We sell mechanical watches through our own shops, and customers keep asking for a hunter pocket watch: one with a sprung lid over the dial.
We want one that our own workshop can make and any watchmaker can look after.

1. Volume is 300 a year. It must look like a gold watch, but cost no more than €1,500 to make.
2. It lives in a waistcoat pocket: at most 58 mm across, 17 mm thick when shut, 80 mm long over everything, and 150 g.
3. It shows hours, minutes and running seconds.
4. It runs at least 36 hours on one winding, and keeps within 60 seconds a day between 5 and 35 °C once adjusted.
5. The hand that holds it opens it with one press of 5 to 15 N. The press takes at least 0.5 mm of travel, so that it doesn't open in the pocket. The lid then rises by itself, also with the watch flat on a table, to at least 80 degrees, and stays there.
6. Winding and setting need no tools. Neither winding nor opening may ever shift the hands.
7. It hangs on our stock chains, whose swivel hooks are up to 3 mm thick. It must survive a 60 N snatch on the chain.
8. The crown must survive a 50 N push and a 0.1 N m twist.
9. It must keep out pocket lint and dust. It needn't be waterproof.
10. A watchmaker must be able to take it apart, oil it and renew worn bearings with ordinary bench tools.
11. The maker is our small watch workshop. Its finest gear hob is module 0.3 with a 20 degree pressure angle, and its grinder takes nothing under 0.6 mm in diameter.

---

**The hob sets the diameter**

I start with the gears, because module 0.3 is coarse for a watch. A lever escapement at five beats a second is a safe choice for a balance of this size. With a 15-tooth escape wheel, the escape wheel must turn ten times a minute (10 × 15 × 2 = 300 beats). The seconds arbor turns once a minute and the centre arbor once an hour, so I need 60:1 between them. I take 64/8 and 60/8, then 60/6 to the escape pinion.

Six leaves are few. Eight would run more smoothly, but would need an 80-tooth wheel of 12.1 mm radius. On the seconds axis, 10.4 mm from the centre, that reaches 22.5 mm, outside the plate. I keep six leaves and shift their profile by 0.65 module, which just avoids undercut.

The barrel has 64 teeth and drives a 12-leaf centre pinion, so its axis lies 11.4 mm out and its teeth reach 21.2 mm. The plate therefore gets a radius of 21.46 mm, the ring a 43 mm bore, and the case comes to 52 mm. The big wheels can't lie side by side in that circle, so they overlap at different heights, and the centre and fourth wheels go in nested.

One barrel turn lasts 64/12 = 5.33 hours. A 535 × 0.18 mm mainspring makes about 19.5 coils when wound on its 5.2 mm core, and 11.6 when run down against the 16.8 mm bore. That gives 8 turns, or 42 hours.

Seconds could be shown from the centre, but that needs extra wheels. The fourth arbor already turns once a minute, so it carries a small hand at 6. The seconds dial has a 7 mm radius, so it ends 17.4 mm from the centre, just inside the minute track at 17.65 mm.

**One thumb, one crown**

The thumb already rests on the crown, so pressing it also opens the lid. A separate button would need another opening for lint. The stem slides in 0.8 mm, and its shoulder bends a steel blade whose hook holds the lid's rim. The crown then lands on the pendant, so a 50 N push bends the blade no further and never reaches the movement. Over the ring of contact, 5.6 mm outside and 3.8 mm inside, it makes about 4 MPa.

The hook reaches about 0.45 mm into a groove in the lid's rim. With 0.2 mm less it would let go before 0.4 mm of travel, and the lid could spring open in a pocket. The groove is deep enough for that reach, and the rim's bevel stands far enough out to leave 0.3 mm of metal behind it.

A coil spring in the hinge would be neat, but a 0.7 mm pin in a 1.4 mm knuckle leaves it no room. Instead, a second blade lies in a channel of the ring, and its horn pushes a lug on the lid's knuckle. With the lid shut it is bent 1.35 mm. At 9 to 10 N a millimetre that is about 13 N, and about 730 MPa at the root of the 0.7 mm blade, which is below the yield point of tempered spring steel. Each opening swings it between about 135 and 730 MPa, so its fatigue life is still to be worked out. Both springs are milled from the block, as each has a head that stands up from the blade.

**Keeping the hands still**

A crown that pulls out to set the hands is familiar, but here the same stem is pressed many times a day, and a crown left out would shift the hands at the next winding. I use a small lever beside the catch. Its sliver lies inside the lid's rim, so it can't be touched with the watch shut. Drawn out by a nail, it slides the clutch 0.9 mm from the winding pinion into the setting wheel. Its end then stands 24.9 mm from the centre, in the way of the rim at 24.1 mm, so the lid can't shut until the lever is home.

The clutch has upright saw teeth for winding, which ride over each other when the crown is turned back. Its other end has pointed teeth, which find their gaps.

**Metal and money**

Solid gold fails twice. The case ring alone is over 2 cm³, more than 30 g of 18 carat gold, which would use up the cost target. The whole case, some 7 cm³, would also gain nearly 50 g. I gild base metal instead. Ring, bezel, dust cover, pendant and crown are free-cutting brass. Lid and back have knuckles brazed on, and brass would be left too soft there to take the lid's stop, so both are nickel silver, with a 0.5 mm wall in the dome.

At 300 a year press dies don't pay. Round pieces are turned, and plate and bridges milled from nickel silver. Flat steel pieces such as hands, yoke and click are cut by laser from tempered strip, which needs no hardening afterwards. The bow is the exception: its section swells from 1.85 to 2.45 mm, so I have it cast in phosphor bronze, open enough to pass the ears, and closed with pliers.

The train pinions are hardened tool steel. Their wheel seats are ground, which the 0.6 mm limit allows, and wheels are pressed on by a hub, since hard steel can't be riveted over. Finer pivots are burnished. They run in jewels, of which the watch has 17, counting the pallet stones and the impulse jewel. Jewels, crystal, mainspring, hairspring, dowel pins and screws are bought. The hairspring is a self-compensating alloy, matched to the plain brass balance, which is meant to hold the rate from 5 to 35 °C.

**Putting it together**

Pendant and knuckles are brazed to the ring before gilding, then the case springs go in. Each bridge is screwed to the plate in line on its bearing holes, and the steady-pin holes are reamed through both. Escapement, barrel and train go in under their bridges, then the winding wheels and the balance. Setting work and dial follow on the other side. The movement enters the case from the front and is held by two screws from the back. Stem, crown, hands and the sprung-in bezel come next, then the covers on their hinge pins, and the bow last.

**Check against the brief**

- Cost: not costed, so €1,500 isn't shown until parts and workshop hours are priced. Gilded base metal, no press dies and bought jewels and springs serve it.
- Size: met, at 52 mm across, 16.2 mm thick and about 71 mm long, against 58, 17 and 80 mm.
- Mass: I estimate 110 to 135 g, to be weighed.
- Hours, minutes and seconds: met.
- Running time: 42 hours by calculation. Rate: to be tested. I expect the balance to swing about 270 degrees when wound and 190 after a day, which is a little low. If that costs more than 60 seconds a day, the mainspring must be slightly thicker.
- Opening force: about 9 N by estimate, to be tested.
- Opening travel: met by calculation. The end of the hook nearer the blade's root has to draw back 0.5 mm, and moves 0.85 mm for each millimetre of the crown, so it lets go after 0.5 / 0.85 = 0.59 mm of the crown's 0.8 mm. Play in the hinge eats into the 0.09 mm to spare, so this is to be tested.
- Lid: it stops at 90 degrees, where the horn, still bent 0.25 mm, holds it. Lying flat, it starts with an estimated 3.4 N mm against 2.7 N mm of its own weight, so hinge and horn must stay greased. To be tested.
- Winding and setting: no tools needed, as the lever is worked by a nail. The hands are out of gear while it is home, but the clutch clears the setting wheel by only 0.1 mm when the crown is turned back, so that is to be tested.
- Chain: the hook has 4 mm above the crown, so it fits. I expect the bow to begin to yield at about 64 N, a thin margin over 60 N for an estimate. To be tested, and if the bow yields, its 1.85 mm top must be thicker.
- Crown push: the crown's stop carries it at 4 MPa; the pendant's brazed joint is to be tested. Twist: 0.1 N m puts about 310 MPa in the stem's 1.16 mm square. The barrel arbor has only 0.34 mm beside its screw hole, so the whole path needs a test.
- Dust: close seats and no gaskets, to be tested.
- Service: met. One screw frees the stem, two free the movement, jewels press out and the end stones unscrew. The barrel arbor runs in plain holes, which have to be bushed when worn.

Some weak spots remain. The lid clears the glass by 0.6 mm at the centre and about 0.5 mm at its edge. I spend some of the spare thickness on that, as a hard squeeze would close a gap of 0.2 mm, but a very hard one may still bring them together. If a squeeze test does, the lid must rise into the 0.8 mm still spare. The open lid must not be forced back; what push it should bear is a question for the buyer. The two case screws catch the ring by only 0.55 mm of their heads. The lever's jumper may leave it a degree short of home, and the finger pushes it the rest. The jumper's point must be reshaped to seat the lever by itself, which isn't in the model yet.

design.py (build123d, millimetres) builds the pieces and their assembly, and ends with product, the parts list, where each made piece names the folder of its shop programs. Part 1 of 3:

FILE: design.py
"""Hunter-case pocket watch with a 17-jewel lever movement, wound at the crown and set by a lever.

Heights are counted from the stem's axis, with the dial toward +z and the crown toward +x.
Pieces on the stem's axis are drawn along z, which is then their distance from the watch's centre.
"""
from collections import namedtuple
from math import acos, atan2, cos, degrees, dist, hypot, pi, radians, sin, tan

from build123d import *


def polar(r, angle, about=(0, 0)):
    return about[0] + r * cos(radians(angle)), about[1] + r * sin(radians(angle))


def heading(a, b):
    return degrees(atan2(b[1] - a[1], b[0] - a[0]))


def meet(a, from_a, b, from_b):
    """The point at these distances from a and b, left of the way from a to b."""
    d = dist(a, b)
    return polar(from_a, heading(a, b) + degrees(acos((from_a**2 + d**2 - from_b**2) / (2 * from_a * d))), a)


def stepped(z, *steps):
    """A turned outline as (r, z), from steps of (diameter, z where it ends)."""
    starts = [z, *(end for _, end in steps)]
    return [(d / 2, at) for (d, end), start in zip(steps, starts) for at in (start, end)]


class Gear(namedtuple("Gear", "teeth shift topped backlash", defaults=(0, 0, 0.03))):
    @property
    def tip(self):
        return MODULE * (self.teeth / 2 + 1 + self.shift - self.topped)


def apart(a, b):
    return MODULE * (a.teeth + b.teeth) / 2


# ---- Fits
RUN, TIGHT, SNUG, SHAKE, BRAZE = 0.04, 0.02, 0.01, 0.03, 0.05
THREAD, FINE_THREAD = 1.6, 1  # M1.6 and M1

CASE_R, SEAT, COVER_R, COVER_DEPTH = 26, 3, 25.4, 5.1
MID = SEAT + COVER_DEPTH  # the stem above the floor
RIB_IN, RIB_OUT, RIB_TOP, LIP_R, LIP_H = 23.25, 24.05, 3.6, 24.1, 0.4
BORE_R, CHANNEL_R, CHANNEL_H = 21.5, 24.25, 1.35  # movement seat and spring channel
REED_PITCH, REED_FROM, REED_COUNT, REED_BEVEL, REED_DEPTH = 1.3, 9.5, 112, 0.45, 0.3
REED_ANGLES = [side * (REED_FROM + k * REED_PITCH) for side in (1, -1) for k in range(REED_COUNT)]
# Back and dust cover spring over a short bead on each side of the rear rib, opposite their hinges, and lift off it with about 25 N
REAR_OUT, REAR_TOP, SNAP_HALF, RELIEF_W = 24, 3.8, 12, 1.5
BACK_SNAP = [(24.1, -REAR_TOP), (24.25, -3.6), (24.03, -3.2), (24.03, -SEAT)]
DUST_SNAP = [(23.2, -REAR_TOP), (23.03, -3.55), (23.22, -3.2), (23.22, -SEAT)]
BEZEL_SNAP = [(23.3, SEAT), (23.3, 3.15), (RIB_IN, 3.5)]  # the bezel springs into this undercut
NAIL_NOTCH, NAIL_DEPTH = (polar(27.7, 20), 6), 0.4  # where the back is prised open
RING_BAND = [(25.7, -2), (25.7, 2, -13.5)]
RING_OUTSIDE = [*BACK_SNAP, (CASE_R - REED_BEVEL, -SEAT), (CASE_R, REED_BEVEL - SEAT), *RING_BAND, (CASE_R, SEAT - REED_BEVEL),
                (CASE_R - REED_BEVEL, SEAT), (RIB_OUT, SEAT), (RIB_OUT, RIB_TOP - 0.15), (RIB_OUT - 0.15, RIB_TOP), (RIB_IN, RIB_TOP)]
RING_INSIDE = [*DUST_SNAP, *stepped(-SEAT, (2 * BORE_R, -CHANNEL_H), (2 * CHANNEL_R, CHANNEL_H), (2 * BORE_R, SEAT)), *BEZEL_SNAP, (RIB_IN, RIB_TOP)]
COVER_OUTSIDE = [(COVER_R, 0), (COVER_R, 0.5), (25.2, 1.1), (25, 1.2), (23.7, 2.7, -5), (23.4, 2.8), (21.5, 3.9, -6), (0, COVER_DEPTH, -195)]
COVER_INSIDE = [(LIP_R + 0.1, 0), (LIP_R, 0.15), (LIP_R, 1.15), (23.3, 2.3), (21.3, 3.4), (0, COVER_DEPTH - 0.5, -190)]
LIP_GROOVE_R, LIP_GROOVE_W, LIP_GROOVE_HALF, LIP_CUTTER_D = 24.7, 0.65, SNAP_HALF + 1, 6  # a short groove for hook or bead; the rim stays solid at the hinge
DUST_D = 2 * (RIB_IN - 0.1)
DUST_OUTSIDE = [*stepped(0, (DUST_D, LIP_H), (DUST_D - 0.6, 1.2), (DUST_D, 1.4)), (21.2, 2.8, -4), (0, 4, -190)]  # with a groove for a nail
DUST_INSIDE = [(22.15, 0), (22.15, 1.5), (20.9, 2.4), (0, 3.55, -190)]

HINGE_X, DUST_HINGE_X, DUST_HINGE_H, OPEN, DUST_OPEN = -24.1, -22.4, 0.35, 90, 80
KNUCKLE_D, HINGE_PIN_D, HINGE_PIN_L, MIDDLE_L, KNUCKLE_END, KNUCKLE_MITRE = 1.4, 0.7, 13, 7.4, 7.8, 60
KNUCKLE_START, KNUCKLE_SEAT_R, KNUCKLE_TUBE_BORE, MIDDLE_BORE = MIDDLE_L / 2 + 0.05, KNUCKLE_D / 2 + BRAZE, 0.6, 0.75
HEEL_DEPTH, DUST_HINGE_L = COVER_R + HINGE_X + 0.05, 19.6
HINGE_FLAT_X = -22.4  # rib and bezel stand back from the hinge, which lays the lift spring's notch open
CAM_W, CAM_LUG, CAM_FACE, CAM_FLOOR = 2.6, 0.6, 0.5, 0.25  # the lug on the lid's knuckle, and the step under it that takes the lift spring's horn

SPRING_H, SPRING_EYE_D = CHANNEL_H - SHAKE, 2.2
SPRING_PIN_D, SPRING_PIN_L, SPRING_PIN_R, PIN_RELIEF_D = 1.5, 6, 23.1, 1.6  # each pin ends flush in the rib and keys the bezel
BLADE_R, LIFT_R, BLADE_ARC, BODY_T, HEEL_ARC = (23.15, 23.85), (22.9, 23.6), 32, 1.3, 20  # a thin blade on a stiffer body, 9 to 10 N a mm at its head
CATCH_PIN, CATCH_HALF, CATCH_PRELOAD, LIFT_PIN, LIFT_HALF, LIFT_PRELOAD = -58, 7, 0.25, 113, 1.8, 0.25  # both springs are drawn slack
HORN_LINE = 179.6  # the horn stands off the middle of its notch, as it swings across it when the lid shuts
SPRING_PINS = [polar(SPRING_PIN_R, angle) for angle in (CATCH_PIN, LIFT_PIN)]
HOOK_R, HOOK_Z, HOOK_LAND, HOOK_TOP, HOOK_RAMP = 24.8, SEAT + LIP_H + 0.1, 0.1, 4.7, 1.35  # the ramp clears the lid's inside above the groove
HORN_Z, HORN_R, HORN_BACK_R, HORN_NOSE_R = (SEAT + 0.4, SEAT + 0.9), CAM_FACE - HINGE_X + LIFT_PRELOAD, 1, 0.5
CATCH_NOTCH_W, LIFT_NOTCH_W, NOTCH_FLOOR, LEVER_GAP_W, LEVER_GAP = 7, 2.6, CHANNEL_H - 0.2, 6, 16
CATCH_EYE = ((-0.2, 0), 2)  # the stem passes through the blade

FOOT_X, FOOT_R, FOOT_W, FOOT_H, FOOT_CORE_R, COLLAR_X, SPIGOT_D = 24.8, 4.5, 7.8, 5, 2.9, 26.75, 4
FOOT_TIP, FOOT_TAPER = 3.2, 30  # its sides run in to this half width at the collar
PENDANT_R, PENDANT_END, PENDANT_BORE, EAR_X, KEEPER_X = 2.8, 33.4, 3, 30.45, 30.6
PENDANT_MOUTH, PENDANT_SINK = 3.8, 118  # leads the stem in
SPIGOT_DEPTH, KEEPER_SEAT, KEEPER_L, KEEPER_HEAD, KEEPER_DOG = 0.9, 2.7, 1.8, (2.3, 1.1), (1, 0.8)  # its plain point stands in the stem's groove
PENDANT_FOOT = [*stepped(24.2, (SPIGOT_D - BRAZE, FOOT_X), (2 * FOOT_R, 25.2)), (3.1, COLLAR_X, -1.8)]
PENDANT_NECK = [(2.9, 27.2, -0.3), (2.3, 27.5, 1.2), (2.3, 28, -0.35), (PENDANT_R, 28.5)]  # rounded collar, cove, bead and shoulder
PENDANT_OUTSIDE = [*PENDANT_FOOT, *PENDANT_NECK, (PENDANT_R, PENDANT_END)]
BOW_TOP_D, BOW_END_D, BOW_SIDE_R, BOW_TOP_ARC, BOW_LEAN, BOW_SHOULDER = 1.85, 2.45, 6.4, 60, 21, 3.95  # an oval that leans into the ears
BOW_PIVOT_D, BOW_PIVOT_L, BOW_GRIP = 2.2, 1.45, 0.04  # its pivots press on the floors of the ears with 3 N
BOW_JOINT = polar(BOW_SIDE_R, BOW_TOP_ARC, polar(BOW_SIDE_R, -BOW_LEAN, (0, BOW_SHOULDER)))  # of its top and side arcs
BOW_TOP_R = BOW_JOINT[1] / sin(radians(BOW_TOP_ARC))
BOW_REACH = BOW_JOINT[0] + BOW_TOP_R * (1 - cos(radians(BOW_TOP_ARC)))
EAR_D, EAR_FROM, EAR_FLOOR, EAR_TO, EAR_BORE, EAR_MOUTH, EAR_SINK = 3, 2.2, BOW_SHOULDER - BOW_PIVOT_L + BOW_GRIP, 3.9, 2.35, 2.6, 90
EAR_OUTSIDE = [*stepped(EAR_FROM, (EAR_D, 3.4)), (1.65, 3.55), (EAR_D / 2, EAR_TO, -0.25)]
EAR_INSIDE = [(0, EAR_FLOOR), (EAR_BORE / 2, EAR_FLOOR), (EAR_BORE / 2, EAR_TO - (EAR_MOUTH - EAR_BORE) / 2 / tan(radians(EAR_SINK / 2))), (EAR_MOUTH / 2, EAR_TO)]
CROWN_R, CROWN_BASE, CROWN_WAIST, CROWN_TOP, CROWN_FLANK = 4, 33, 35.9, 38.9, 6.8
CROWN_OUTSIDE = [(3.35, CROWN_BASE), (CROWN_R, CROWN_WAIST, -CROWN_FLANK), (2.7, 38.15, -2.6), (0, CROWN_TOP, -5.4)]
FLUTES, FLUTE_R, FLUTE_DEPTH, FLUTE_FROM, FLUTE_END = 22, 0.5, 0.25, -27, 37.3
STROKE, STEM_D, STEM_SQUARE, PILOT_D, CROWN_THREAD, THREAD_X, STEM_END = 0.8, 1.6, 1.2, 1.1, 2, 35.1, 36.9
CROWN_FLOOR = PENDANT_END + STROKE  # pressed home, the crown meets the pendant
SQUARE_X, STEM_SHOULDER, JOURNAL_X, STEM_POINT = (12.3, 18.15), BLADE_R[1] - CATCH_PRELOAD, 25.2, 0.5  # pilot and square are pointed, to find the clutch
STEM = [(0.15, 9.9), *stepped(9.9 + STEM_POINT, (PILOT_D - RUN, SQUARE_X[0])),
        *stepped(SQUARE_X[0] + STEM_POINT, (STEM_D - RUN, STEM_SHOULDER), (2.5, JOURNAL_X), (PENDANT_BORE - RUN, KEEPER_X - KEEPER_DOG[0] / 2),
                 (1.3, KEEPER_X + KEEPER_DOG[0] / 2 + STROKE + 0.2), (PENDANT_BORE - RUN, CROWN_FLOOR), (1.5, THREAD_X), (CROWN_THREAD, STEM_END))]

# ---- Dial, hands, bezel and crystal
PLATE_TOP, DIAL_R, DIAL_T, SECONDS_R, SECONDS_SINK = 3.9, 21.4, 0.6, 7, 0.3
DIAL_FACE = PLATE_TOP + DIAL_T
CENTRE, FOURTH = (0, 0), (0, -10.4)
DIAL_HOLES = [(CENTRE, 2.8), (FOURTH, 1.2)]
MINUTE_TRACK, SECONDS_TRACK, SECONDS_FIFTH = (17.65, 18.45), (6.4, 6.8), 5.9
LINE_DEPTH, TICK_DEPTH, HOUR_DEPTH = 0.06, 0.1, 0.2  # cut with a 90 degree point
FOOT_LINES, DIAL_FOOT_R, DIAL_FOOT_D, DIAL_FOOT_L, DIAL_FOOT_SEAT = (116, -49), 18.9, 1, 3.4, 0.25
DIAL_SCREW_Z, DIAL_SCREW_DEPTH = 1.4, 3.9  # a screw in the plate's edge locks each foot
DIAL_FEET, FOOT_HOLE = [polar(DIAL_FOOT_R, angle) for angle in FOOT_LINES], (DIAL_FOOT_D + 0.05, 0.4)
TIME = 6 * 3600 + 16 * 60 + 54
HAND_T, SECONDS_Z, HOUR_Z, MINUTE_Z = 0.2, 4.4, 4.8, 5.2
HOUR_BORE, MINUTE_BORE, SECONDS_BORE, PIPE_BORE, BOSS_R, SECONDS_BOSS_R = 2.2, 1.5, 0.75, 0.47, 1.4, 0.7
SECONDS_PIPE = stepped(3.2, (1, SECONDS_Z), (SECONDS_BORE + SNUG, SECONDS_Z + HAND_T))
WASHER_D, WASHER_BORE, WASHER_T, WASHER_BOW = 6, 2.6, 0.04, 0.25
HOUR_HAND = [(1, 0.15), (3.5, 0.24), (8.7, 0.11), (9.9, 0.7, 0.8), (10.4, 0.5, 1.5), (11.8, 0.13, -5), (14, 0.05)]
MINUTE_HAND = [(1, 0.12), (5, 0.22), (10, 0.14), (13.5, 0.29), (18.3, 0.05)]
SECONDS_HAND, SECONDS_BALL = [(-3, 0.08), (6.5, 0.05)], 0.32
SIGHT_R, CRYSTAL_R, CRYSTAL_Z, CRYSTAL_T, CRYSTAL_DOME = 20.8, 21.1, 5.3, 0.6, 1.1
BEZEL_TOP, BEZEL_NOTCH_X, BEZEL_NOTCH_TOP, BEZEL_GAP_TOP, PIN_RELIEF_TOP = 5.65, 21.2, HOOK_TOP + 0.1, PLATE_TOP + 0.05, RIB_TOP + 0.1
BEZEL_GAPS = (0, CATCH_NOTCH_W), (LEVER_GAP + 3, LEVER_GAP_W + 1), (180, LIFT_NOTCH_W)
BEZEL_OUTSIDE = [(RIB_IN - 0.02, SEAT), *[(r + SNUG, z) for r, z in BEZEL_SNAP[1:]], (RIB_IN + SNUG, 4.1), (22.2, 5.1, -4), (22, 5.15), (21.4, BEZEL_TOP, -2)]
BEZEL_INSIDE = stepped(SEAT, (43.9, 4), (43, DIAL_FACE + 0.1), (2 * SIGHT_R, CRYSTAL_Z), (2 * CRYSTAL_R + RUN, BEZEL_TOP))

# ---- The movement, all of it
MODULE, PRESSURE_ANGLE = 0.3, 20
BARREL, CENTRE_PINION = Gear(64, -0.35), Gear(12, 0.35, 0.1)
CENTRE_WHEEL, TRAIN_WHEEL = Gear(64, -0.65), Gear(60, -0.65)
PINION, ESCAPE_PINION, MINUTE_PINION = Gear(8, 0.65, 0.3), Gear(6, 0.65, 0.3), Gear(8, 0.5, 0.25)  # shifted until the leaves have no undercut
CANNON, MINUTE_WHEEL, HOUR_WHEEL, SETTING_WHEEL = Gear(10, 0.35, 0.1), Gear(30, -0.35), Gear(32, -0.5), Gear(12, 0.35, backlash=0.06)
WINDING_PINION, CROWN_WHEEL, RATCHET = Gear(23, backlash=0.15), Gear(34, backlash=0.15), Gear(52)

CROWN_AT, SETTING_AT, ESCAPE_LINE, PALLET_SPAN, FORK_SPAN = (13.3, 0), (10.5, 0), 108, 5.3, 4.7
BARREL_AT = meet(CENTRE, apart(BARREL, CENTRE_PINION), CROWN_AT, apart(RATCHET, CROWN_WHEEL))
THIRD = meet(CENTRE, apart(CENTRE_WHEEL, PINION), FOURTH, apart(TRAIN_WHEEL, PINION))
ESCAPE = polar(apart(TRAIN_WHEEL, ESCAPE_PINION), 155, FOURTH)
PALLET = polar(PALLET_SPAN, ESCAPE_LINE, ESCAPE)
BALANCE = polar(FORK_SPAN, ESCAPE_LINE, PALLET)
MINUTE_AT = meet(SETTING_AT, apart(SETTING_WHEEL, MINUTE_WHEEL), CENTRE, apart(CANNON, MINUTE_WHEEL))

PLATE_R, FLANGE_R = 21.46, 21.85
FLOOR, PALLET_SEAT, SHELF, PILLAR, SINK, BRIDGE_TOP = 2.1, 0.7, -1.45, -2.6, -3.2, -4.6
CATCH_FLAT, LIFT_FLAT_X = (PLATE_R - 0.05, SEAT - 0.1), 0.3 - PLATE_R  # room for the catch on the flange, and for the lift spring down the whole edge
PLATE_OUTSIDE = stepped(PILLAR, (2 * PLATE_R, SEAT), (2 * FLANGE_R, PLATE_TOP))
WORK_Z, YOKE_Z, COVER_Z = (SEAT + SHAKE, 3.43), (2.83, 3.43), (3.46, 3.86)  # lever, yoke and the setting bridge over them
WHEEL_T, TRAIN_T, SPOKES, SPOKE_W, RIM_W, SPOKE_ROOT_R = 0.3, 0.2, 5, 0.6, 1.15, 2.2
CENTRE_Z, THIRD_Z, FOURTH_Z, FORK_Z = -1.98, -2.4, 0.1, 0.9
ESCAPE_T = 0.15  # thin, so that it catches up with the pallets at full swing
ESCAPE_Z = FORK_Z + (WHEEL_T - ESCAPE_T) / 2
WHEEL_SEAT, HUB_D, HUB_L = 1.6, 2.8, 0.8  # wheels are driven on by a hub, as the hard pinions can't be riveted here
THIRD_WELL_D, WELL_D, WELL_DEPTH = 3.1, 4.6, 0.5  # room for the hubs of third and minute wheel
JEWEL_D, CENTRE_JEWEL_D, JEWEL_T, PIVOT_PLAY = 1.6, 2.6, 0.6, 0.02  # friction jewels, pressed to the height that gives the end shake
JEWEL_SEAT, CENTRE_JEWEL_SEAT = JEWEL_D - SNUG, CENTRE_JEWEL_D - SNUG
CENTRE_PIVOT, TRAIN_PIVOT, FINE_PIVOT, BALANCE_PIVOT = 1.28, PIPE_BORE + SNUG, 0.24, 0.12
LOW, HIGH, PIVOT_L = PILLAR + SHAKE, FLOOR - SHAKE, 0.65  # the arbors' shoulders
CANNON_BORE, CANNON_MOUTH, HOUR_PIPE, WAIST_Z, WAIST_T = 1, 1.03, 1.8, (3.6, 4.85), 0.08
NIP_Z, NIP_W, NIP_FLATS_Z = (4.15, 4.35), 0.4, (4.1, 4.5)  # two lobes on the arbor spring the cannon pinion's thin waist, which slips on them at 2.5 N mm
CENTRE_ARBOR = [*stepped(LOW - PIVOT_L, (CENTRE_PIVOT, LOW), (WHEEL_SEAT + TIGHT, CENTRE_Z + WHEEL_T), (2 * CENTRE_PINION.tip, -0.2), (1.8, HIGH),
                         (CENTRE_PIVOT, WORK_Z[0]), (CANNON_MOUTH - TIGHT, WAIST_Z[0]), (CANNON_BORE - TIGHT, NIP_Z[0]), (CANNON_BORE + SNUG, NIP_Z[1])),
                *stepped(NIP_Z[1] + 0.1, (CANNON_BORE - TIGHT, MINUTE_Z + 0.35))]
THIRD_ARBOR = stepped(LOW - WELL_DEPTH - PIVOT_L, (TRAIN_PIVOT, LOW - WELL_DEPTH), (1.2, LOW - WELL_DEPTH + 0.15), (WHEEL_SEAT + TIGHT, THIRD_Z + TRAIN_T),
                      (2 * PINION.tip, -1.3), (1.2, HIGH), (TRAIN_PIVOT, HIGH + PIVOT_L))
FOURTH_ARBOR = [*stepped(LOW - PIVOT_L, (TRAIN_PIVOT, LOW), (1, THIRD_Z - 0.05), (2 * PINION.tip, THIRD_Z + TRAIN_T + 0.1), (1, -0.5), (2 * PINION.tip, FOURTH_Z),
                         (WHEEL_SEAT + TIGHT, FOURTH_Z + HUB_L), (1.2, HIGH), (TRAIN_PIVOT, 3.8)), (0.22, SECONDS_Z + HAND_T)]  # tapered for the seconds pipe
ESCAPE_SEAT, ESCAPE_HUB = 1.3, (2.2, 0.45)
ESCAPE_ARBOR = [*stepped(LOW - PIVOT_L, (FINE_PIVOT, LOW), (1, -0.2), (2 * ESCAPE_PINION.tip, ESCAPE_Z), (ESCAPE_SEAT + SNUG, ESCAPE_Z + ESCAPE_HUB[1])),
                (ESCAPE_SEAT / 2 - 0.05, HIGH), *stepped(HIGH, (FINE_PIVOT, HIGH + PIVOT_L))]

BARREL_Z, BARREL_WALL, DRUM_R, DRUM_BORE_R, COVER_SEAT_R, BARREL_HOLE = (SHELF, 1.95), 0.35, 9, 8.4, 8.6, 3.1
MAINSPRING_Z, MAINSPRING_T, MAINSPRING_COILS, CORE_R = (-1.05, 1.55), 0.18, 15, 2.6  # 8 turns of 5 h 20 min, 32 N mm when wound
WIRE_PIN_D, WIRE_PIN_L, HOOK_PROUD = 1, 2.1, 0.3  # the arbor's hook and the yoke's pin
BRACE_AT, BRACE, BRACE_HOLE_D = (-8.23, 0), (0.3, 0.9), 1  # the spring's T-end stands in the barrel's floor and cover
WIND_T, ARBOR_SQUARE, ARBOR_PIVOTS = 1.3, 2.3, (2.8, 2)
WIND_Z = (SINK - 0.05 - WIND_T, SINK - 0.05)
HOOK_LEVEL, HOOK_DEPTH, ARBOR_HOLE_END = sum(MAINSPRING_Z) / 2, WIRE_PIN_L - HOOK_PROUD, WIND_Z[0] + 3.2
BARREL_OUTSIDE = stepped(BARREL_Z[0], (2 * BARREL.tip, -0.35), (2 * DRUM_R, BARREL_Z[1]))
BARREL_INSIDE = stepped(BARREL_Z[0], (BARREL_HOLE, BARREL_Z[0] + BARREL_WALL), (2 * DRUM_BORE_R, BARREL_Z[1] - BARREL_WALL), (2 * COVER_SEAT_R, BARREL_Z[1]))
BARREL_COVER = stepped(BARREL_Z[1] - BARREL_WALL, (2 * (COVER_SEAT_R + TIGHT), BARREL_Z[1]))
BARREL_ARBOR = stepped(WIND_Z[0] + SHAKE, (ARBOR_PIVOTS[0] - RUN, LOW), (BARREL_HOLE - RUN, MAINSPRING_Z[0]), (2 * CORE_R, MAINSPRING_Z[1]),
                       (BARREL_HOLE - RUN, HIGH), (ARBOR_PIVOTS[1] - RUN, 3.4))

ESCAPE_TEETH, TOE_R, HEEL_RISE, CLUB, UNDERCUT, GULLET_R = 15, 4.5, 0.14, 4, 24, 0.55
BANKING, LOCK, LET_OFF, PALLET_HALF, PALLET_FACE, DRAW, STONE_L = 6, 3, 5, 30, 6.5, 14, 1.4  # angles, but for the stone's length

FORK_BORE, FORK_W, FORK_SLOT, FORK_TIP, GUARD_AT, GUARD_D, GUARD_TIP, GUARD_BEND = 0.6, 0.5, (3.2, 0.5), 3.6, 2.65, 0.5, 4.16, 0.5
STONE_SLOT, FORK_FILLET = 0.6, 0.55  # the stones are slid in their cement until they lock rightly
PIN_D, PIN_L = 1, 3  # steady and banking pins
BANKING_PINS = [polar(hypot(1.7, (FORK_W + PIN_D) / 2), ESCAPE_LINE + side * (BANKING + degrees(atan2((FORK_W + PIN_D) / 2, 1.7))), PALLET) for side in (1, -1)]

PALLET_ARBOR = [*stepped(PALLET_SEAT + SHAKE - PIVOT_L, (FINE_PIVOT, PALLET_SEAT + SHAKE), (1, FORK_Z), (FORK_BORE + SNUG, FORK_Z + WHEEL_T)),
                (FORK_BORE / 2 - 0.03, HIGH), *stepped(HIGH, (FINE_PIVOT, HIGH + PIVOT_L))]  # seats for wheels, fork and roller have a taper to start on
ROLLER_BORE, IMPULSE_R, IMPULSE_D, IMPULSE_Z, SAFETY_Z, CRESCENT = 0.6, 1.15, 0.45, (0.1, 1.25), (1.45, 1.85), (0.97, 1)
GUARD_RISE, GUARD_REACH, GUARD_LAND = sum(SAFETY_Z) / 2 - FORK_Z - GUARD_BEND, GUARD_TIP - GUARD_AT - GUARD_BEND, 0.1  # its leg is bent at fitting until it clears the roller by 0.03
ROLLER_OUTSIDE = stepped(IMPULSE_Z[0], (3.4, PALLET_SEAT), (1, SAFETY_Z[0]), (1.3, SAFETY_Z[1]))
COCK_UNDER, COCK_SINK, COCK_TOP, COCK_HEAD_D, HOLE_STONE_T, END_STONE_T, END_STONE_GAP = -3.6, -4.6, -5.2, 6.4, 0.4, 0.3, 0.05
END_PLATE_Z, END_PLATE_W, END_SCREW = (3.25, 3.85), 2.8, polar(2.4, ESCAPE_LINE, BALANCE)  # both end stones sit in plates that unscrew
BALANCE_R, BALANCE_RIM_R, BALANCE_Z, BALANCE_ARM, BALANCE_BORE = 7.5, 6.5, (-2.9, -2.15), (1.6, 0.3), 1.2  # a plain rim without timing screws
SWING, KNOCK = 270, 320  # each way when fully wound, and at most; the balance is drawn in beat, with its spring slack
BALANCE_INSIDE = stepped(BALANCE_Z[0], (2 * BALANCE_RIM_R, BALANCE_Z[1] - BALANCE_ARM[1]), (BALANCE_BORE, BALANCE_Z[1]))
HAIRSPRING_Z, HAIRSPRING_T, COLLET, STUD_R, STUD_D, SPRING_HOLE_D = (-3.15, -2.9), 0.055, (0.8, 2), 4.2, 1, 0.4
HAIRSPRING_LEVEL, HAIRSPRING_PITCH = sum(HAIRSPRING_Z) / 2, 0.2
COLLET_OUTSIDE, COLLET_SLIT = stepped(-3.35, (COLLET[1], -2.65)), 0.4
STUD = stepped(COCK_TOP, (STUD_D - TIGHT, -2.6))
STAFF_ENDS = COCK_SINK + 0.02, END_PLATE_Z[0] - 0.02
UPPER_PIVOT, LOWER_PIVOT = [[(r, end + way * z) for r, z in ((0.03, 0), (BALANCE_PIVOT / 2, 0.03), (BALANCE_PIVOT / 2, 0.53), (0.28, 1))] for end, way in zip(STAFF_ENDS, (1, -1))]
STAFF = [*UPPER_PIVOT, *stepped(-3.25, (COLLET[0] + SNUG, -2.65)), (BALANCE_BORE / 2 - 0.03, -2.65),
         *stepped(-2.5, (BALANCE_BORE + SNUG, BALANCE_Z[1]), (2, -1.7), (1, IMPULSE_Z[0]), (ROLLER_BORE + SNUG, PALLET_SEAT)), (0.28, 1), *LOWER_PIVOT[::-1]]
COCK_LINE, STUD_LINE, CURB_LINE, REGULATOR_SWING, POINTER_L, POINTER_W, CURB_D, CURB_GAP = 90, 50, -20, 10, 7.2, 0.6, 0.5, 0.07
REGULATOR_Z, REGULATOR_D = (COCK_SINK - 0.3, COCK_SINK), 6.5
REGULATOR_BORE, REGULATOR_SLIT, REGULATOR_GRIP = 5.6, 0.3, 0.08  # its slit ring is sprung open by the cap, whose rim holds it down
CAP_OUTSIDE = stepped(COCK_SINK - 0.7, (6.3, REGULATOR_Z[0] - SHAKE), (REGULATOR_BORE + REGULATOR_GRIP, COCK_SINK))
CAP_SCREWS, EAR_L, EAR_W, STUD_SCREW_Z = [(side * 1.9, 0) for side in (1, -1)], 2, 2.4, (COCK_TOP + COCK_UNDER) / 2
SPRING_END = STUD_LINE + 8  # the hairspring runs on through the stud
STUD_AT = polar(STUD_R + (SPRING_HOLE_D - HAIRSPRING_T) / 2 - 0.05, STUD_LINE, BALANCE)
CURB_PINS = [polar(STUD_R + side * (CURB_D + CURB_GAP) / 2, CURB_LINE + side * 5) for side in (1, -1)]
CURB_L = HAIRSPRING_Z[1] + 0.25 - REGULATOR_Z[0]

PINION_X, CLUTCH_X, CLUTCH_R, GROOVE_X = (17.3, 18.2, 18.9, 19.7), 13.15, 1.8, 15.6
CLUTCH_SLOT_X, CLUTCH_SLOT_W, CRADLE_W, CRADLE_Z = 11.45, 4, 3.2, -0.95
SAW_TEETH, SAW_RAMP, SAW_SLOPE, SAW_IN, SAW_MESH = 10, 30, 22, 1, 0.33  # the roots slope down outward, so that the teeth stay pointed
CONTRATE_TEETH, CONTRATE_FLANK, CONTRATE_SLOPE, CONTRATE_IN = 10, 34.3, 27.5, 1.15  # the flanks that a 60 degree point leaves on this slope
CLUTCH_END = PINION_X[0] + SAW_MESH
SAW_RECESS = [(SAW_IN, 0), (SAW_IN, -0.45), (0.6, -0.6)]  # its floor leads the stem in
WINDING_OUTSIDE = stepped(PINION_X[0], (2 * CLUTCH_R, PINION_X[1]), (2 * WINDING_PINION.tip, PINION_X[2]), (3, PINION_X[3]))
CLUTCH_OUTSIDE = stepped(CLUTCH_X, (2 * CLUTCH_R, GROOVE_X - 0.55), (2.4, GROOVE_X + 0.55), (2 * CLUTCH_R, CLUTCH_END))
CROWN_BORE, CLICK_BORE, CLICK_AT, KEEP_AT = 3.6, 2.6, (3.7, -0.6), (-1, -6.25)  # the head of a screw here shuts the click spring in
POST_D, MINUTE_POST_D, SETTING_FLOOR = 1.6, 1, 1.3
LEVER_AT, YOKE_AT, TAB_AT, LEVER_W, LEVER_SWING = (17.6, 9.4), (12.6, 15), polar(23, 18), 1.8, 11
FROM_LEVER = (-LEVER_AT[0], -LEVER_AT[1])  # the watch's centre, seen from the lever
NIB_R, NIB_TOP, NIB_BEVEL, NIB_ARC = (23.32, 24), 3.7, 0.3, (13, 20.4)  # a low sliver in the rib's gap, which a nail draws out by its end
POSTS = [(MINUTE_AT, MINUTE_POST_D - RUN), *[(at, POST_D - RUN) for at in (YOKE_AT, LEVER_AT, SETTING_AT)]]
FINGER_LINE, FINGER_L, FINGER_W, NOSE_R = 190, 4.2, 0.8, 1.2  # with the lever out the finger points at the nose, which sets the clutch's depth
FINGER_AT = polar(FINGER_L, FINGER_LINE - LEVER_SWING, LEVER_AT)
NOSE_AT, YOKE_TIP = meet(LEVER_AT, 5.39, FINGER_AT, NOSE_R + FINGER_W / 2 + 0.02), (GROOVE_X, 0)
# A spring arm of the setting bridge, drawn slack, presses its point beside a peg on the finger and holds the lever in or out with about 4 N
PEG_D, JUMPER_REACH, JUMPER_LINE, JUMPER_HALF, JUMPER_ROOT, JUMPER_W = 0.6, 3.83, 185.5, 35, (12.45, -2.5), (0.9, 0.5)
SETTING_SCREWS = [(15.8, 12), (15, -3.1)]
WIRE_D, HAIRPIN_R, HAIRPIN_L = 0.4, 1, 8
YOKE_WIRE_Z = YOKE_Z[0] - SHAKE + WIRE_D / 2
YOKE_SPRING_AT = (NOSE_AT[0] - NOSE_R - WIRE_D / 2 - HAIRPIN_R, NOSE_AT[1] + HAIRPIN_L - 0.5)
CLICK_TAIL, CLICK_TAIL_R = (2.3, -1.4), 0.5
CLICK_SPRING_AT = (CLICK_AT[0] + CLICK_TAIL[0] + 0.5 - HAIRPIN_L, CLICK_AT[1] + CLICK_TAIL[1] - CLICK_TAIL_R - WIRE_D / 2 - HAIRPIN_R)
CANNON_OUTSIDE = stepped(WORK_Z[0], (2 * CANNON.tip, WORK_Z[1]), (HOUR_PIPE - SHAKE, WAIST_Z[0]), (CANNON_BORE + 2 * WAIST_T, WAIST_Z[1]),
                         (HOUR_PIPE - SHAKE, MINUTE_Z), (MINUTE_BORE + SNUG, MINUTE_Z + 0.3))
CANNON_INSIDE = stepped(WORK_Z[0], (CANNON_MOUTH, NIP_Z[0] - 0.2), (CANNON_BORE, CANNON_OUTSIDE[-1][1]))
HOUR_OUTSIDE = stepped(WORK_Z[1], (2 * HOUR_WHEEL.tip, WORK_Z[1] + WHEEL_T), (2.5, HOUR_Z), (HOUR_BORE + SNUG, HOUR_Z + 0.25))
MINUTE_SHOULDER = WORK_Z[0] + 0.02 + WHEEL_T
MINUTE_OUTSIDE = stepped(WORK_Z[0] - WELL_DEPTH, (WHEEL_SEAT + TIGHT, MINUTE_SHOULDER), (2 * MINUTE_PINION.tip, COVER_Z[1]))
SETTING_OUTSIDE = stepped(SETTING_FLOOR + SHAKE, (2 * SETTING_WHEEL.tip, WORK_Z[1]))

Mount = namedtuple("Mount", "seat head screws pins")  # a bridge's seat, and the face under its screws' heads
PALLET_FOOT = polar(6.2, ESCAPE_LINE + 90, PALLET)
BARREL_MOUNT = Mount(PILLAR, SINK, [(-5.1, 18.2), (17.9, 6.3), (9.6, -16.6)], [(-5.9, 14.8), (6.9, -18.6)])
TRAIN_MOUNT = Mount(PILLAR, PILLAR - 1.2, [(-11.3, -14.7)], [(-12.8, -12.2), (-8.8, -16.8)])
PALLET_MOUNT = Mount(PALLET_SEAT, PALLET_SEAT - 1, [PALLET_FOOT], [polar(side * 2.4, ESCAPE_LINE, PALLET_FOOT) for side in (1, -1)])
COCK_MOUNT = Mount(PILLAR, PILLAR - 1.2, [(-12, 13.6)], [(-14.5, 13), (-9.7, 14.6)])
MOUNTS = BARREL_MOUNT, TRAIN_MOUNT, PALLET_MOUNT, COCK_MOUNT
CASE_SCREWS = [polar(19.55, angle) for angle in (32, 212)]
SCREW_L, WHEEL_SCREW_L, SCREW_HEAD, WIDE_HEAD, CLEARANCE_D, HEAD_ROOM_D = 3, 1.6, (3, 1.1), (5, 1), 1.7, 3.2  # heads to ISO 1207 and DIN 921
CAP_SCREW_L, CAP_HEAD_D, FINE_CLEARANCE_D, SET_SCREW_L = 1.5, 1.6, 1.1, 2
PIN_PROUD = 0.9  # of a steady pin above its seat

# Holes as (place, diameter, from, to), and tapped ones as (place, from, to)
PLATE_HOLES = [(CENTRE, CENTRE_JEWEL_SEAT, FLOOR, PLATE_TOP), (BARREL_AT, ARBOR_PIVOTS[1], FLOOR, PLATE_TOP),
               *[(at, JEWEL_SEAT, FLOOR, PLATE_TOP) for at in (THIRD, FOURTH, ESCAPE, PALLET, BALANCE)],
               *[(at, PIN_D - SNUG, FLOOR, PLATE_TOP) for at in BANKING_PINS],
               *[(at, PIN_D - SNUG, m.seat, m.seat + 2.6) for m in MOUNTS for at in m.pins]]
PLATE_THREADS = [*[(at, m.seat, min(m.seat + 4.2, PLATE_TOP)) for m in MOUNTS for at in m.screws], *[(at, PILLAR, PILLAR + 4) for at in CASE_SCREWS]]
PLATE_FINE_THREADS = [(END_SCREW, END_PLATE_Z[0], FLOOR), *[(at, COVER_Z[0], 1.2) for at in SETTING_SCREWS]]
PILOT_END = STEM[0][1] - STROKE - 0.1


def mount_holes(mount):
    return [*[(at, CLEARANCE_D) for at in mount.screws], *[(at, PIN_D + SNUG) for at in mount.pins]]


BARREL_BRIDGE_HOLES = [(CENTRE, CENTRE_JEWEL_SEAT), (THIRD, JEWEL_SEAT), (BARREL_AT, ARBOR_PIVOTS[0]),
                       *[(at, THREAD) for at in (CROWN_AT, CLICK_AT, KEEP_AT)], *mount_holes(BARREL_MOUNT)]
TRAIN_BRIDGE_HOLES = [(FOURTH, JEWEL_SEAT), (ESCAPE, JEWEL_SEAT), *mount_holes(TRAIN_MOUNT)]
PALLET_BRIDGE_HOLES = [(PALLET, JEWEL_SEAT), *mount_holes(PALLET_MOUNT)]
COCK_HOLES = [(BALANCE, JEWEL_SEAT), (STUD_AT, STUD_D), *mount_holes(COCK_MOUNT)]
COCK_THREADS = [(BALANCE[0] + x, BALANCE[1] + y) for x, y in CAP_SCREWS]


def meshing(gear, at, turn, other, other_at):
    """How far the other gear is turned, so that it meshes with this one."""
    line = heading(at, other_at)
    return line + 180 + (180 - (turn - line) * gear.teeth) / other.teeth


RATCHET_TURN = meshing(CROWN_WHEEL, CROWN_AT, 0, RATCHET, BARREL_AT)
MINUTE_TURN = meshing(SETTING_WHEEL, SETTING_AT, 0, MINUTE_WHEEL, MINUTE_AT)
CLICK_GAP = RATCHET_TURN + (round((281 - RATCHET_TURN) * RATCHET.teeth / 360 - 0.5) + 0.5) * 360 / RATCHET.teeth


# ---- Shapes that several pieces use
def figure(*corners):
    """A face through corners (x, y); at (x, y, radius) an arc ends, which turns right, or left if the radius is negative."""
    with BuildSketch() as sketch:
        with BuildLine():
            for a, b in zip(corners, corners[1:] + corners[:1]):
                if dist(a[:2], b[:2]) > 1e-6:
                    RadiusArc(a[:2], b[:2], b[2]) if len(b) > 2 else Line(a[:2], b[:2])
        make_face()
    face = sketch.face()
    return face if face.normal_at().Z > 0 else -face


def backward(outline):
    return [outline[-1][:2], *[(*a[:2], -b[2]) if len(b) > 2 else a[:2] for a, b in zip(outline[-2::-1], outline[::-1])]]


def turned(outside, inside=0):
    """A round piece about z, with an inner outline or a plain bore."""
    if not isinstance(inside, list):
        inside = stepped(outside[0][1], (inside, outside[-1][1]))
    with BuildPart() as part:
        with BuildSketch(Plane.XZ):
            add(figure(*outside, *backward(inside)))
        revolve(axis=Axis.Z)
    return part.part


def slab(sketch, low, high):
    with BuildPart() as part:
        with BuildSketch(Plane.XY.offset(low)):
            add(sketch)
        extrude(amount=high - low, dir=(0, 0, 1))
    return part.part


def blob(*items, cut=()):
    """Discs (centre, diameter), round-ended bars (from, to, width) and faces, as one sketch."""
    with BuildSketch() as sketch:
        for mode, shapes in ((Mode.ADD, items), (Mode.SUBTRACT, cut)):
            for shape in shapes:
                if not isinstance(shape, tuple):
                    add(shape, mode=mode)
                elif len(shape) == 2:
                    with Locations(shape[0]):
                        Circle(shape[1] / 2, mode=mode)
                else:
                    a, b, width = shape
                    with Locations(polar(dist(a, b) / 2, heading(a, b), a)):
                        SlotCenterToCenter(dist(a, b), width, heading(a, b), mode=mode)
    return sketch.sketch


def box(x0, y0, x1, y1):
    return figure((x0, y0), (x1, y0), (x1, y1), (x0, y1))


def sector(radii, angles):
    (r0, r1), (a0, a1) = radii, angles
    return figure(polar(r0, a0), polar(r1, a0), (*polar(r1, a1), -r1), polar(r0, a1), (*polar(r0, a0), r0))


def tooth_gaps(gear, low, high):
    """What the hob takes away between two heights; a tooth points along +x."""
    angle, pitch_r, step = radians(PRESSURE_ANGLE), MODULE * gear.teeth / 2, 360 / gear.teeth
    base, root, top = pitch_r * cos(angle), pitch_r - MODULE * (1.25 - gear.shift), gear.tip + 0.02
    thickness = MODULE * (pi / 2 + 2 * gear.shift * tan(angle)) - gear.backlash

    def flank(r, side):
        roll = acos(min(1, base / r))
        return polar(r, side * (step / 2 - degrees(thickness / (2 * pitch_r) + tan(angle) - angle - tan(roll) + roll)))

    start = max(base, root)
    with BuildSketch() as gap:
        with BuildLine():
            for side in (1, -1):
                ThreePointArc(*[flank(r, side) for r in (start, (start + top) / 2, top)])
                if start > root:
                    Line(flank(root, side), flank(start, side))
            Line(flank(root, 1), flank(root, -1))
            Polyline(flank(top, 1), (top + 0.1, 0), flank(top, -1))
        make_face()
    cutter = slab(gap.sketch, low, high)
    return [cutter.rotate(Axis.Z, (k + 0.5) * step) for k in range(gear.teeth)]


def toothed(gear, outside, inside=0):
    tips = [z for r, z in outside if r == gear.tip]
    with BuildPart() as part:
        add(turned(outside, inside))
        add(tooth_gaps(gear, min(tips), max(tips)), mode=Mode.SUBTRACT)
    return part.part


def crossings(hub_r, rim_r, spokes=SPOKES, width=SPOKE_W, corner=0.8):
    """The windows between a wheel's spokes."""
    with BuildSketch() as sketch:
        Circle(rim_r)
        Circle(hub_r, mode=Mode.SUBTRACT)
        with PolarLocations(rim_r / 2 + 0.5, spokes):
            Rectangle(rim_r, width, mode=Mode.SUBTRACT)
        fillet(sketch.vertices(), corner)
    return sketch.sketch


def wheel_outside(gear):
    return stepped(0, (2 * gear.tip, TRAIN_T if gear == TRAIN_WHEEL else WHEEL_T), (HUB_D, HUB_L))


def wheel_windows(gear):
    return crossings(SPOKE_ROOT_R, gear.tip - RIM_W)


def crossed_wheel(gear):
    with BuildPart() as wheel:
        add(toothed(gear, wheel_outside(gear), WHEEL_SEAT))
        add(slab(wheel_windows(gear), 0, WHEEL_T), mode=Mode.SUBTRACT)
    return wheel.part


def spiral(radii, thickness, turn=1):
    """A flat coil of half circles from +x to -x, which runs outward anticlockwise, or clockwise if turn is -1."""
    def edge(offset):
        xs = [side * (r + offset) for r in radii for side in (1, -1)]
        return [ThreePointArc((a, 0), ((a + b) / 2, turn * (a - b) / 2), (b, 0)) for a, b in zip(xs, xs[1:])]

    with BuildSketch() as sketch:
        with BuildLine():
            outer, inner = edge(thickness / 2), edge(-thickness / 2)
            Line(outer[0] @ 0, inner[0] @ 0)
            Line(outer[-1] @ 1, inner[-1] @ 1)
        make_face()
    return sketch.sketch


def along_y(sketch, length):
    """A section drawn in x and z, run along y about y = 0."""
    with BuildPart() as part:
        with BuildSketch(Plane.XZ):
            add(sketch)
        extrude(amount=length / 2, both=True)
    return part.part


def countersunk(piece, places, z, up=1):
    """With holes for the M1 screws, whose heads lie flush at this height."""
    with BuildPart() as part:
        add(piece)
        with Locations(*[Plane((*at, z), z_dir=(0, 0, up)) for at in places]):
            CounterSinkHole(FINE_CLEARANCE_D / 2, CAP_HEAD_D / 2, counter_sink_angle=90)
    return part.part


def radial(at, angle, z):
    """A plane whose z points away from a place on this heading."""
    return Plane((*at, z), z_dir=(*polar(1, angle), 0))


# ---- Case
def ring_notches():
    """Openings in the ring's front flange for the catch and the lift spring; the knuckle's seat stays whole, and keeps dust out."""
    with BuildSketch() as sketch:
        add(box(BORE_R - 2, -CATCH_NOTCH_W / 2, LIP_R, CATCH_NOTCH_W / 2))
        add(box(-LIFT_R[1] - 0.05, -LIFT_NOTCH_W / 2, 2 - BORE_R, LIFT_NOTCH_W / 2))
        fillet(sketch.vertices(), 0.8)
    return sketch.sketch


def radial_gap(angle, width):
    return blob((polar(20, angle), polar(24, angle), width))


def hinge_flat():
    return box(-CASE_R, -12, HINGE_FLAT_X, 12)


def snap_reliefs():
    """The radii of the two cuts that take the beads off the rest of the rear rib."""
    return RIB_IN - RELIEF_W / 2, REAR_OUT + RELIEF_W / 2

def make_case_ring():
    with BuildPart() as reed:
        foot = (CASE_R - REED_BEVEL - REED_DEPTH - 0.3, 0, SEAT + 0.3)
        with BuildSketch(Plane(foot, x_dir=(0, 1, 0), z_dir=(1, 0, -1))):
            Polygon((0, 0), (0.27, 0.27), (-0.27, 0.27), align=None)
        extrude(amount=2)
    with BuildPart() as ring:
        add(turned(RING_OUTSIDE, RING_INSIDE))
        with BuildSketch(Plane.XY.offset(-SEAT)):
            for r in snap_reliefs():
                SlotArc(Edge.make_circle(r, start_angle=SNAP_HALF, end_angle=360 - SNAP_HALF), RELIEF_W)
        extrude(amount=-1, dir=(0, 0, 1), mode=Mode.SUBTRACT)
        add([reed.part.rotate(Axis.X, flip).rotate(Axis.Z, angle) for flip in (0, 180) for angle in REED_ANGLES], mode=Mode.SUBTRACT)
        add(slab(ring_notches(), NOTCH_FLOOR, RIB_TOP), mode=Mode.SUBTRACT)
        add(slab(blob(radial_gap(LEVER_GAP, LEVER_GAP_W), hinge_flat()), SEAT, RIB_TOP), mode=Mode.SUBTRACT)
        hinge = along_y(blob(((HINGE_X, SEAT), (HINGE_X, 5), 2 * KNUCKLE_SEAT_R), box(-27, SEAT - HEEL_DEPTH, HINGE_X, 5)), 30)
        add([hinge, hinge.rotate(Axis.X, 180)], mode=Mode.SUBTRACT)
        with BuildSketch(Plane.XY.offset(-SEAT - DUST_HINGE_H + KNUCKLE_SEAT_R)):
            with Locations((DUST_HINGE_X, 0)):
                SlotCenterToCenter(DUST_HINGE_L, 2 * KNUCKLE_SEAT_R, 90)
        groove = extrude(amount=-2, mode=Mode.PRIVATE)
        add(groove.fillet(KNUCKLE_SEAT_R - 0.01, groove.edges().group_by(Axis.Z)[-1]), mode=Mode.SUBTRACT)
        add(slab(box(HINGE_X, -DUST_HINGE_L / 2, DUST_HINGE_X, DUST_HINGE_L / 2), -REAR_TOP, -SEAT), mode=Mode.SUBTRACT)
        with Locations(*SPRING_PINS):
            Hole((SPRING_PIN_D - SNUG) / 2)
        add(slab(blob(NAIL_NOTCH), -SEAT, NAIL_DEPTH - SEAT), mode=Mode.SUBTRACT)
        add(slab(box(FOOT_X, -FOOT_W / 2 - BRAZE, CASE_R + 1, FOOT_W / 2 + BRAZE), -RIB_TOP, RIB_TOP), mode=Mode.SUBTRACT)
        with Locations(Plane.YZ.offset(FOOT_X)):
            Hole(SPIGOT_D / 2, SPIGOT_DEPTH)
    return ring.part


def make_cover():
    """The lid and the back are alike."""
    with BuildPart() as cover:
        add(turned(COVER_OUTSIDE, COVER_INSIDE))
        with BuildSketch(Plane.XY.offset(LIP_H)):
            SlotArc(Edge.make_circle(LIP_GROOVE_R - LIP_CUTTER_D / 2, start_angle=-LIP_GROOVE_HALF, end_angle=LIP_GROOVE_HALF), LIP_CUTTER_D)
        extrude(amount=LIP_GROOVE_W, dir=(0, 0, 1), mode=Mode.SUBTRACT)
        add(along_y(blob(((HINGE_X, 0), 2 * KNUCKLE_SEAT_R)), 30), mode=Mode.SUBTRACT)
    return cover.part


def make_dust_cover():
    with BuildPart() as cover:
        add(turned(DUST_OUTSIDE, DUST_INSIDE))
        add(along_y(blob(((DUST_HINGE_X, DUST_HINGE_H), (DUST_HINGE_X, -1), 2 * KNUCKLE_SEAT_R), box(-25, 0, DUST_HINGE_X, 4)), 30), mode=Mode.SUBTRACT)
    return cover.part


def make_ring_knuckle():
    with BuildPart() as knuckle:
        add(turned(stepped(KNUCKLE_START, (KNUCKLE_D, KNUCKLE_END + 2)), HINGE_PIN_D - SNUG))
        split(bisect_by=Plane((0, 0, KNUCKLE_END), z_dir=(-sin(radians(KNUCKLE_MITRE)), 0, cos(radians(KNUCKLE_MITRE)))), keep=Keep.BOTTOM)
    return knuckle.part


def make_cover_knuckle():
    return turned(stepped(-MIDDLE_L / 2, (KNUCKLE_D, MIDDLE_L / 2)), MIDDLE_BORE)


def cam_section():
    """With the lid shut, which lies toward -y."""
    return blob((CENTRE, KNUCKLE_D), box(0, 0, CAM_LUG, KNUCKLE_D / 2))


def make_lid_knuckle():
    with BuildPart() as knuckle:
        add(make_cover_knuckle())
        add(slab(blob(cam_section(), cut=[(CENTRE, MIDDLE_BORE)]), -CAM_W / 2, CAM_W / 2))
        add(slab(box(CAM_FLOOR, -1, 1, CAM_FACE), -CAM_W / 2, CAM_W / 2), mode=Mode.SUBTRACT)
    return knuckle.part


def make_hinge_pin():
    return turned(stepped(-HINGE_PIN_L / 2, (HINGE_PIN_D, HINGE_PIN_L / 2)))


def spring_plan(blade, pin, head, half):
    """A case spring from above: a body with an eye for its pin and a heel on the channel's wall, which tapers into the blade."""
    heel, root, body, middle = pin - HEEL_ARC, head - BLADE_ARC, (blade[1] - BODY_T, blade[1]), sum(blade) / 2
    taper = figure(polar(body[0], root - 8), polar(middle, root - 8), polar(middle, root), polar(blade[0], root))
    return blob(sector(body, (heel, root - 8)), sector(blade, (root - 8, head + half)), taper,
                (polar(SPRING_PIN_R, pin), SPRING_EYE_D), (polar((CHANNEL_R + body[0]) / 2, heel), CHANNEL_R - body[0]))


def catch_plan():
    return spring_plan(BLADE_R, CATCH_PIN, 0, CATCH_HALF)


def lift_plan():
    return spring_plan(LIFT_R, LIFT_PIN, HORN_LINE, LIFT_HALF)


def make_catch_spring():
    with BuildPart() as spring:
        with BuildSketch(Plane.XZ.rotated((0, 0, -CATCH_HALF))):
            add(figure((BLADE_R[0], SPRING_H), (BLADE_R[1], SPRING_H), (BLADE_R[1], HOOK_Z), (HOOK_R, HOOK_Z),
                       (HOOK_R, HOOK_Z + HOOK_LAND), (HOOK_R - HOOK_RAMP, HOOK_TOP), (BLADE_R[0], HOOK_TOP)))
        revolve(axis=Axis.Z, revolution_arc=2 * CATCH_HALF)
        add(slab(catch_plan(), -SPRING_H, SPRING_H))
        with Locations(SPRING_PINS[0]):
            Hole((SPRING_PIN_D + SNUG) / 2)
        with Locations(Plane.YZ.offset(BLADE_R[1]) * Pos(CATCH_EYE[0])):
            Hole(CATCH_EYE[1] / 2, 1)
    return spring.part


def horn_plan():
    with BuildSketch() as sketch:
        add(sector((LIFT_R[0], HORN_R), (HORN_LINE - LIFT_HALF, HORN_LINE + LIFT_HALF)))
        fillet(sketch.vertices().sort_by(Axis.X)[:2], HORN_NOSE_R)
    return sketch.sketch


def make_lift_spring():
    """Its horn rises out of the notch with a round back, and reaches over the lid's knuckle."""
    with BuildPart() as spring:
        add(slab(horn_plan(), SPRING_H, HORN_Z[1]))
        fillet(spring.edges().group_by(Axis.Z)[-1].sort_by(Axis.X)[-1], HORN_BACK_R)
        add(slab(sector((LIFT_R[1], CASE_R), (170, 190)), SPRING_H, HORN_Z[0]), mode=Mode.SUBTRACT)
        add(slab(lift_plan(), -SPRING_H, SPRING_H))
        with Locations(SPRING_PINS[1]):
            Hole((SPRING_PIN_D + SNUG) / 2)
    return spring.part


def foot_section():
    """Flat on both faces, but for the stem's round housing."""
    return blob(box(-FOOT_H / 2, -FOOT_W / 2, FOOT_H / 2, FOOT_W / 2), (CENTRE, 2 * FOOT_CORE_R))


def make_pendant():
    with BuildPart() as pendant:
        add(turned(PENDANT_OUTSIDE))
        with Locations((0, 0, PENDANT_END)):
            CounterSinkHole(PENDANT_BORE / 2, PENDANT_MOUTH / 2, counter_sink_angle=PENDANT_SINK)
        add(slab(blob((CENTRE, 12), cut=[foot_section()]), FOOT_X, COLLAR_X), mode=Mode.SUBTRACT)
        with BuildSketch(Plane.YZ):
            add(figure((FOOT_TIP, COLLAR_X), polar(3, FOOT_TAPER - 90, (FOOT_TIP, COLLAR_X)), (FOOT_R, COLLAR_X + 1)))
            mirror(about=Plane.YZ)
        extrude(amount=FOOT_R, both=True, mode=Mode.SUBTRACT)
        for side in (1, -1):
            with Locations(Plane((0, side * 4, EAR_X), z_dir=(0, side, 0))):
                Hole((EAR_D + BRAZE) / 2, 4 - EAR_FROM)
        with Locations(Plane((-PENDANT_R, 0, KEEPER_X), z_dir=(-1, 0, 0))):
            CounterBoreHole(THREAD / 2, KEEPER_HEAD[0] / 2 + 0.05, PENDANT_R - KEEPER_SEAT, PENDANT_R)
    return pendant.part


def make_ear():
    return turned([(0, EAR_FROM), *EAR_OUTSIDE], EAR_INSIDE)


def bow_arcs(spread):
    """Half of its centre line, this many degrees open: the top, then the side as far as the shoulder."""
    top = JernArc((BOW_REACH, 0), (0, 1), BOW_TOP_R * BOW_TOP_ARC / (BOW_TOP_ARC - spread), BOW_TOP_ARC - spread)
    return top, JernArc(top @ 1, top % 1, BOW_SIDE_R, 180 - BOW_TOP_ARC - BOW_LEAN)


def make_bow(spread=0):
    """Slim at the top, it swells toward its shoulders. It is cast open, to pass the ears, and is closed into them with pliers."""
    (top, side), stations = bow_arcs(spread), 8
    with BuildLine() as path:
        add([top, side])
        JernArc(side @ 1, side % 1, BOW_SIDE_R, 6)
        mirror(about=Plane.XZ)
    line, shoulder = path.wire(), Plane(side @ 1, z_dir=(side % 1).rotate(Axis.Z, BOW_LEAN))
    shoulders = shoulder, Plane(Rot(180, 0, 0) * shoulder.location)
    with BuildPart() as bow:
        for k in range(2 * stations + 1):
            along = k / (2 * stations)
            with BuildSketch(Plane(line @ along, x_dir=(line % along).rotate(Axis.Z, 90), z_dir=line % along)):
                Circle((BOW_TOP_D + (BOW_END_D - BOW_TOP_D) * cos(along * pi) ** 2) / 2)
        loft()
        for d, mode in ((2 * BOW_END_D, Mode.SUBTRACT), (BOW_PIVOT_D, Mode.ADD)):
            with BuildSketch(*shoulders):
                Circle(d / 2)
            extrude(amount=BOW_PIVOT_L, mode=mode)
    return bow.part


def flute_path():
    """The centre of the ball that cuts a flute, as (r, z): along the crown's flank, then straight on."""
    reach, about = CROWN_FLANK + FLUTE_R - FLUTE_DEPTH, (CROWN_R - CROWN_FLANK, CROWN_WAIST)
    return [polar(reach, FLUTE_FROM, about), (*polar(reach, 0, about), -reach), (about[0] + reach, FLUTE_END)]


def make_crown():
    start, waist, end = flute_path()
    with BuildPart() as flute:
        with BuildLine(Plane.XZ) as path:
            RadiusArc(start, waist[:2], waist[2])
            Line(waist[:2], end)
        with BuildSketch(Plane((end[0], 0, end[1]))):
            Circle(FLUTE_R)
        sweep(path=path.wire())
    with BuildPart() as crown:
        add(turned(CROWN_OUTSIDE))
        add(turned(stepped(CROWN_BASE, (2 * PENDANT_R + 0.1, CROWN_FLOOR), (CROWN_THREAD, STEM_END + 1.3))), mode=Mode.SUBTRACT)
        add([flute.part.rotate(Axis.Z, (k + 0.25) * 360 / FLUTES) for k in range(FLUTES)], mode=Mode.SUBTRACT)
    return crown.part


def square(across):
    return box(-across / 2, -across / 2, across / 2, across / 2)
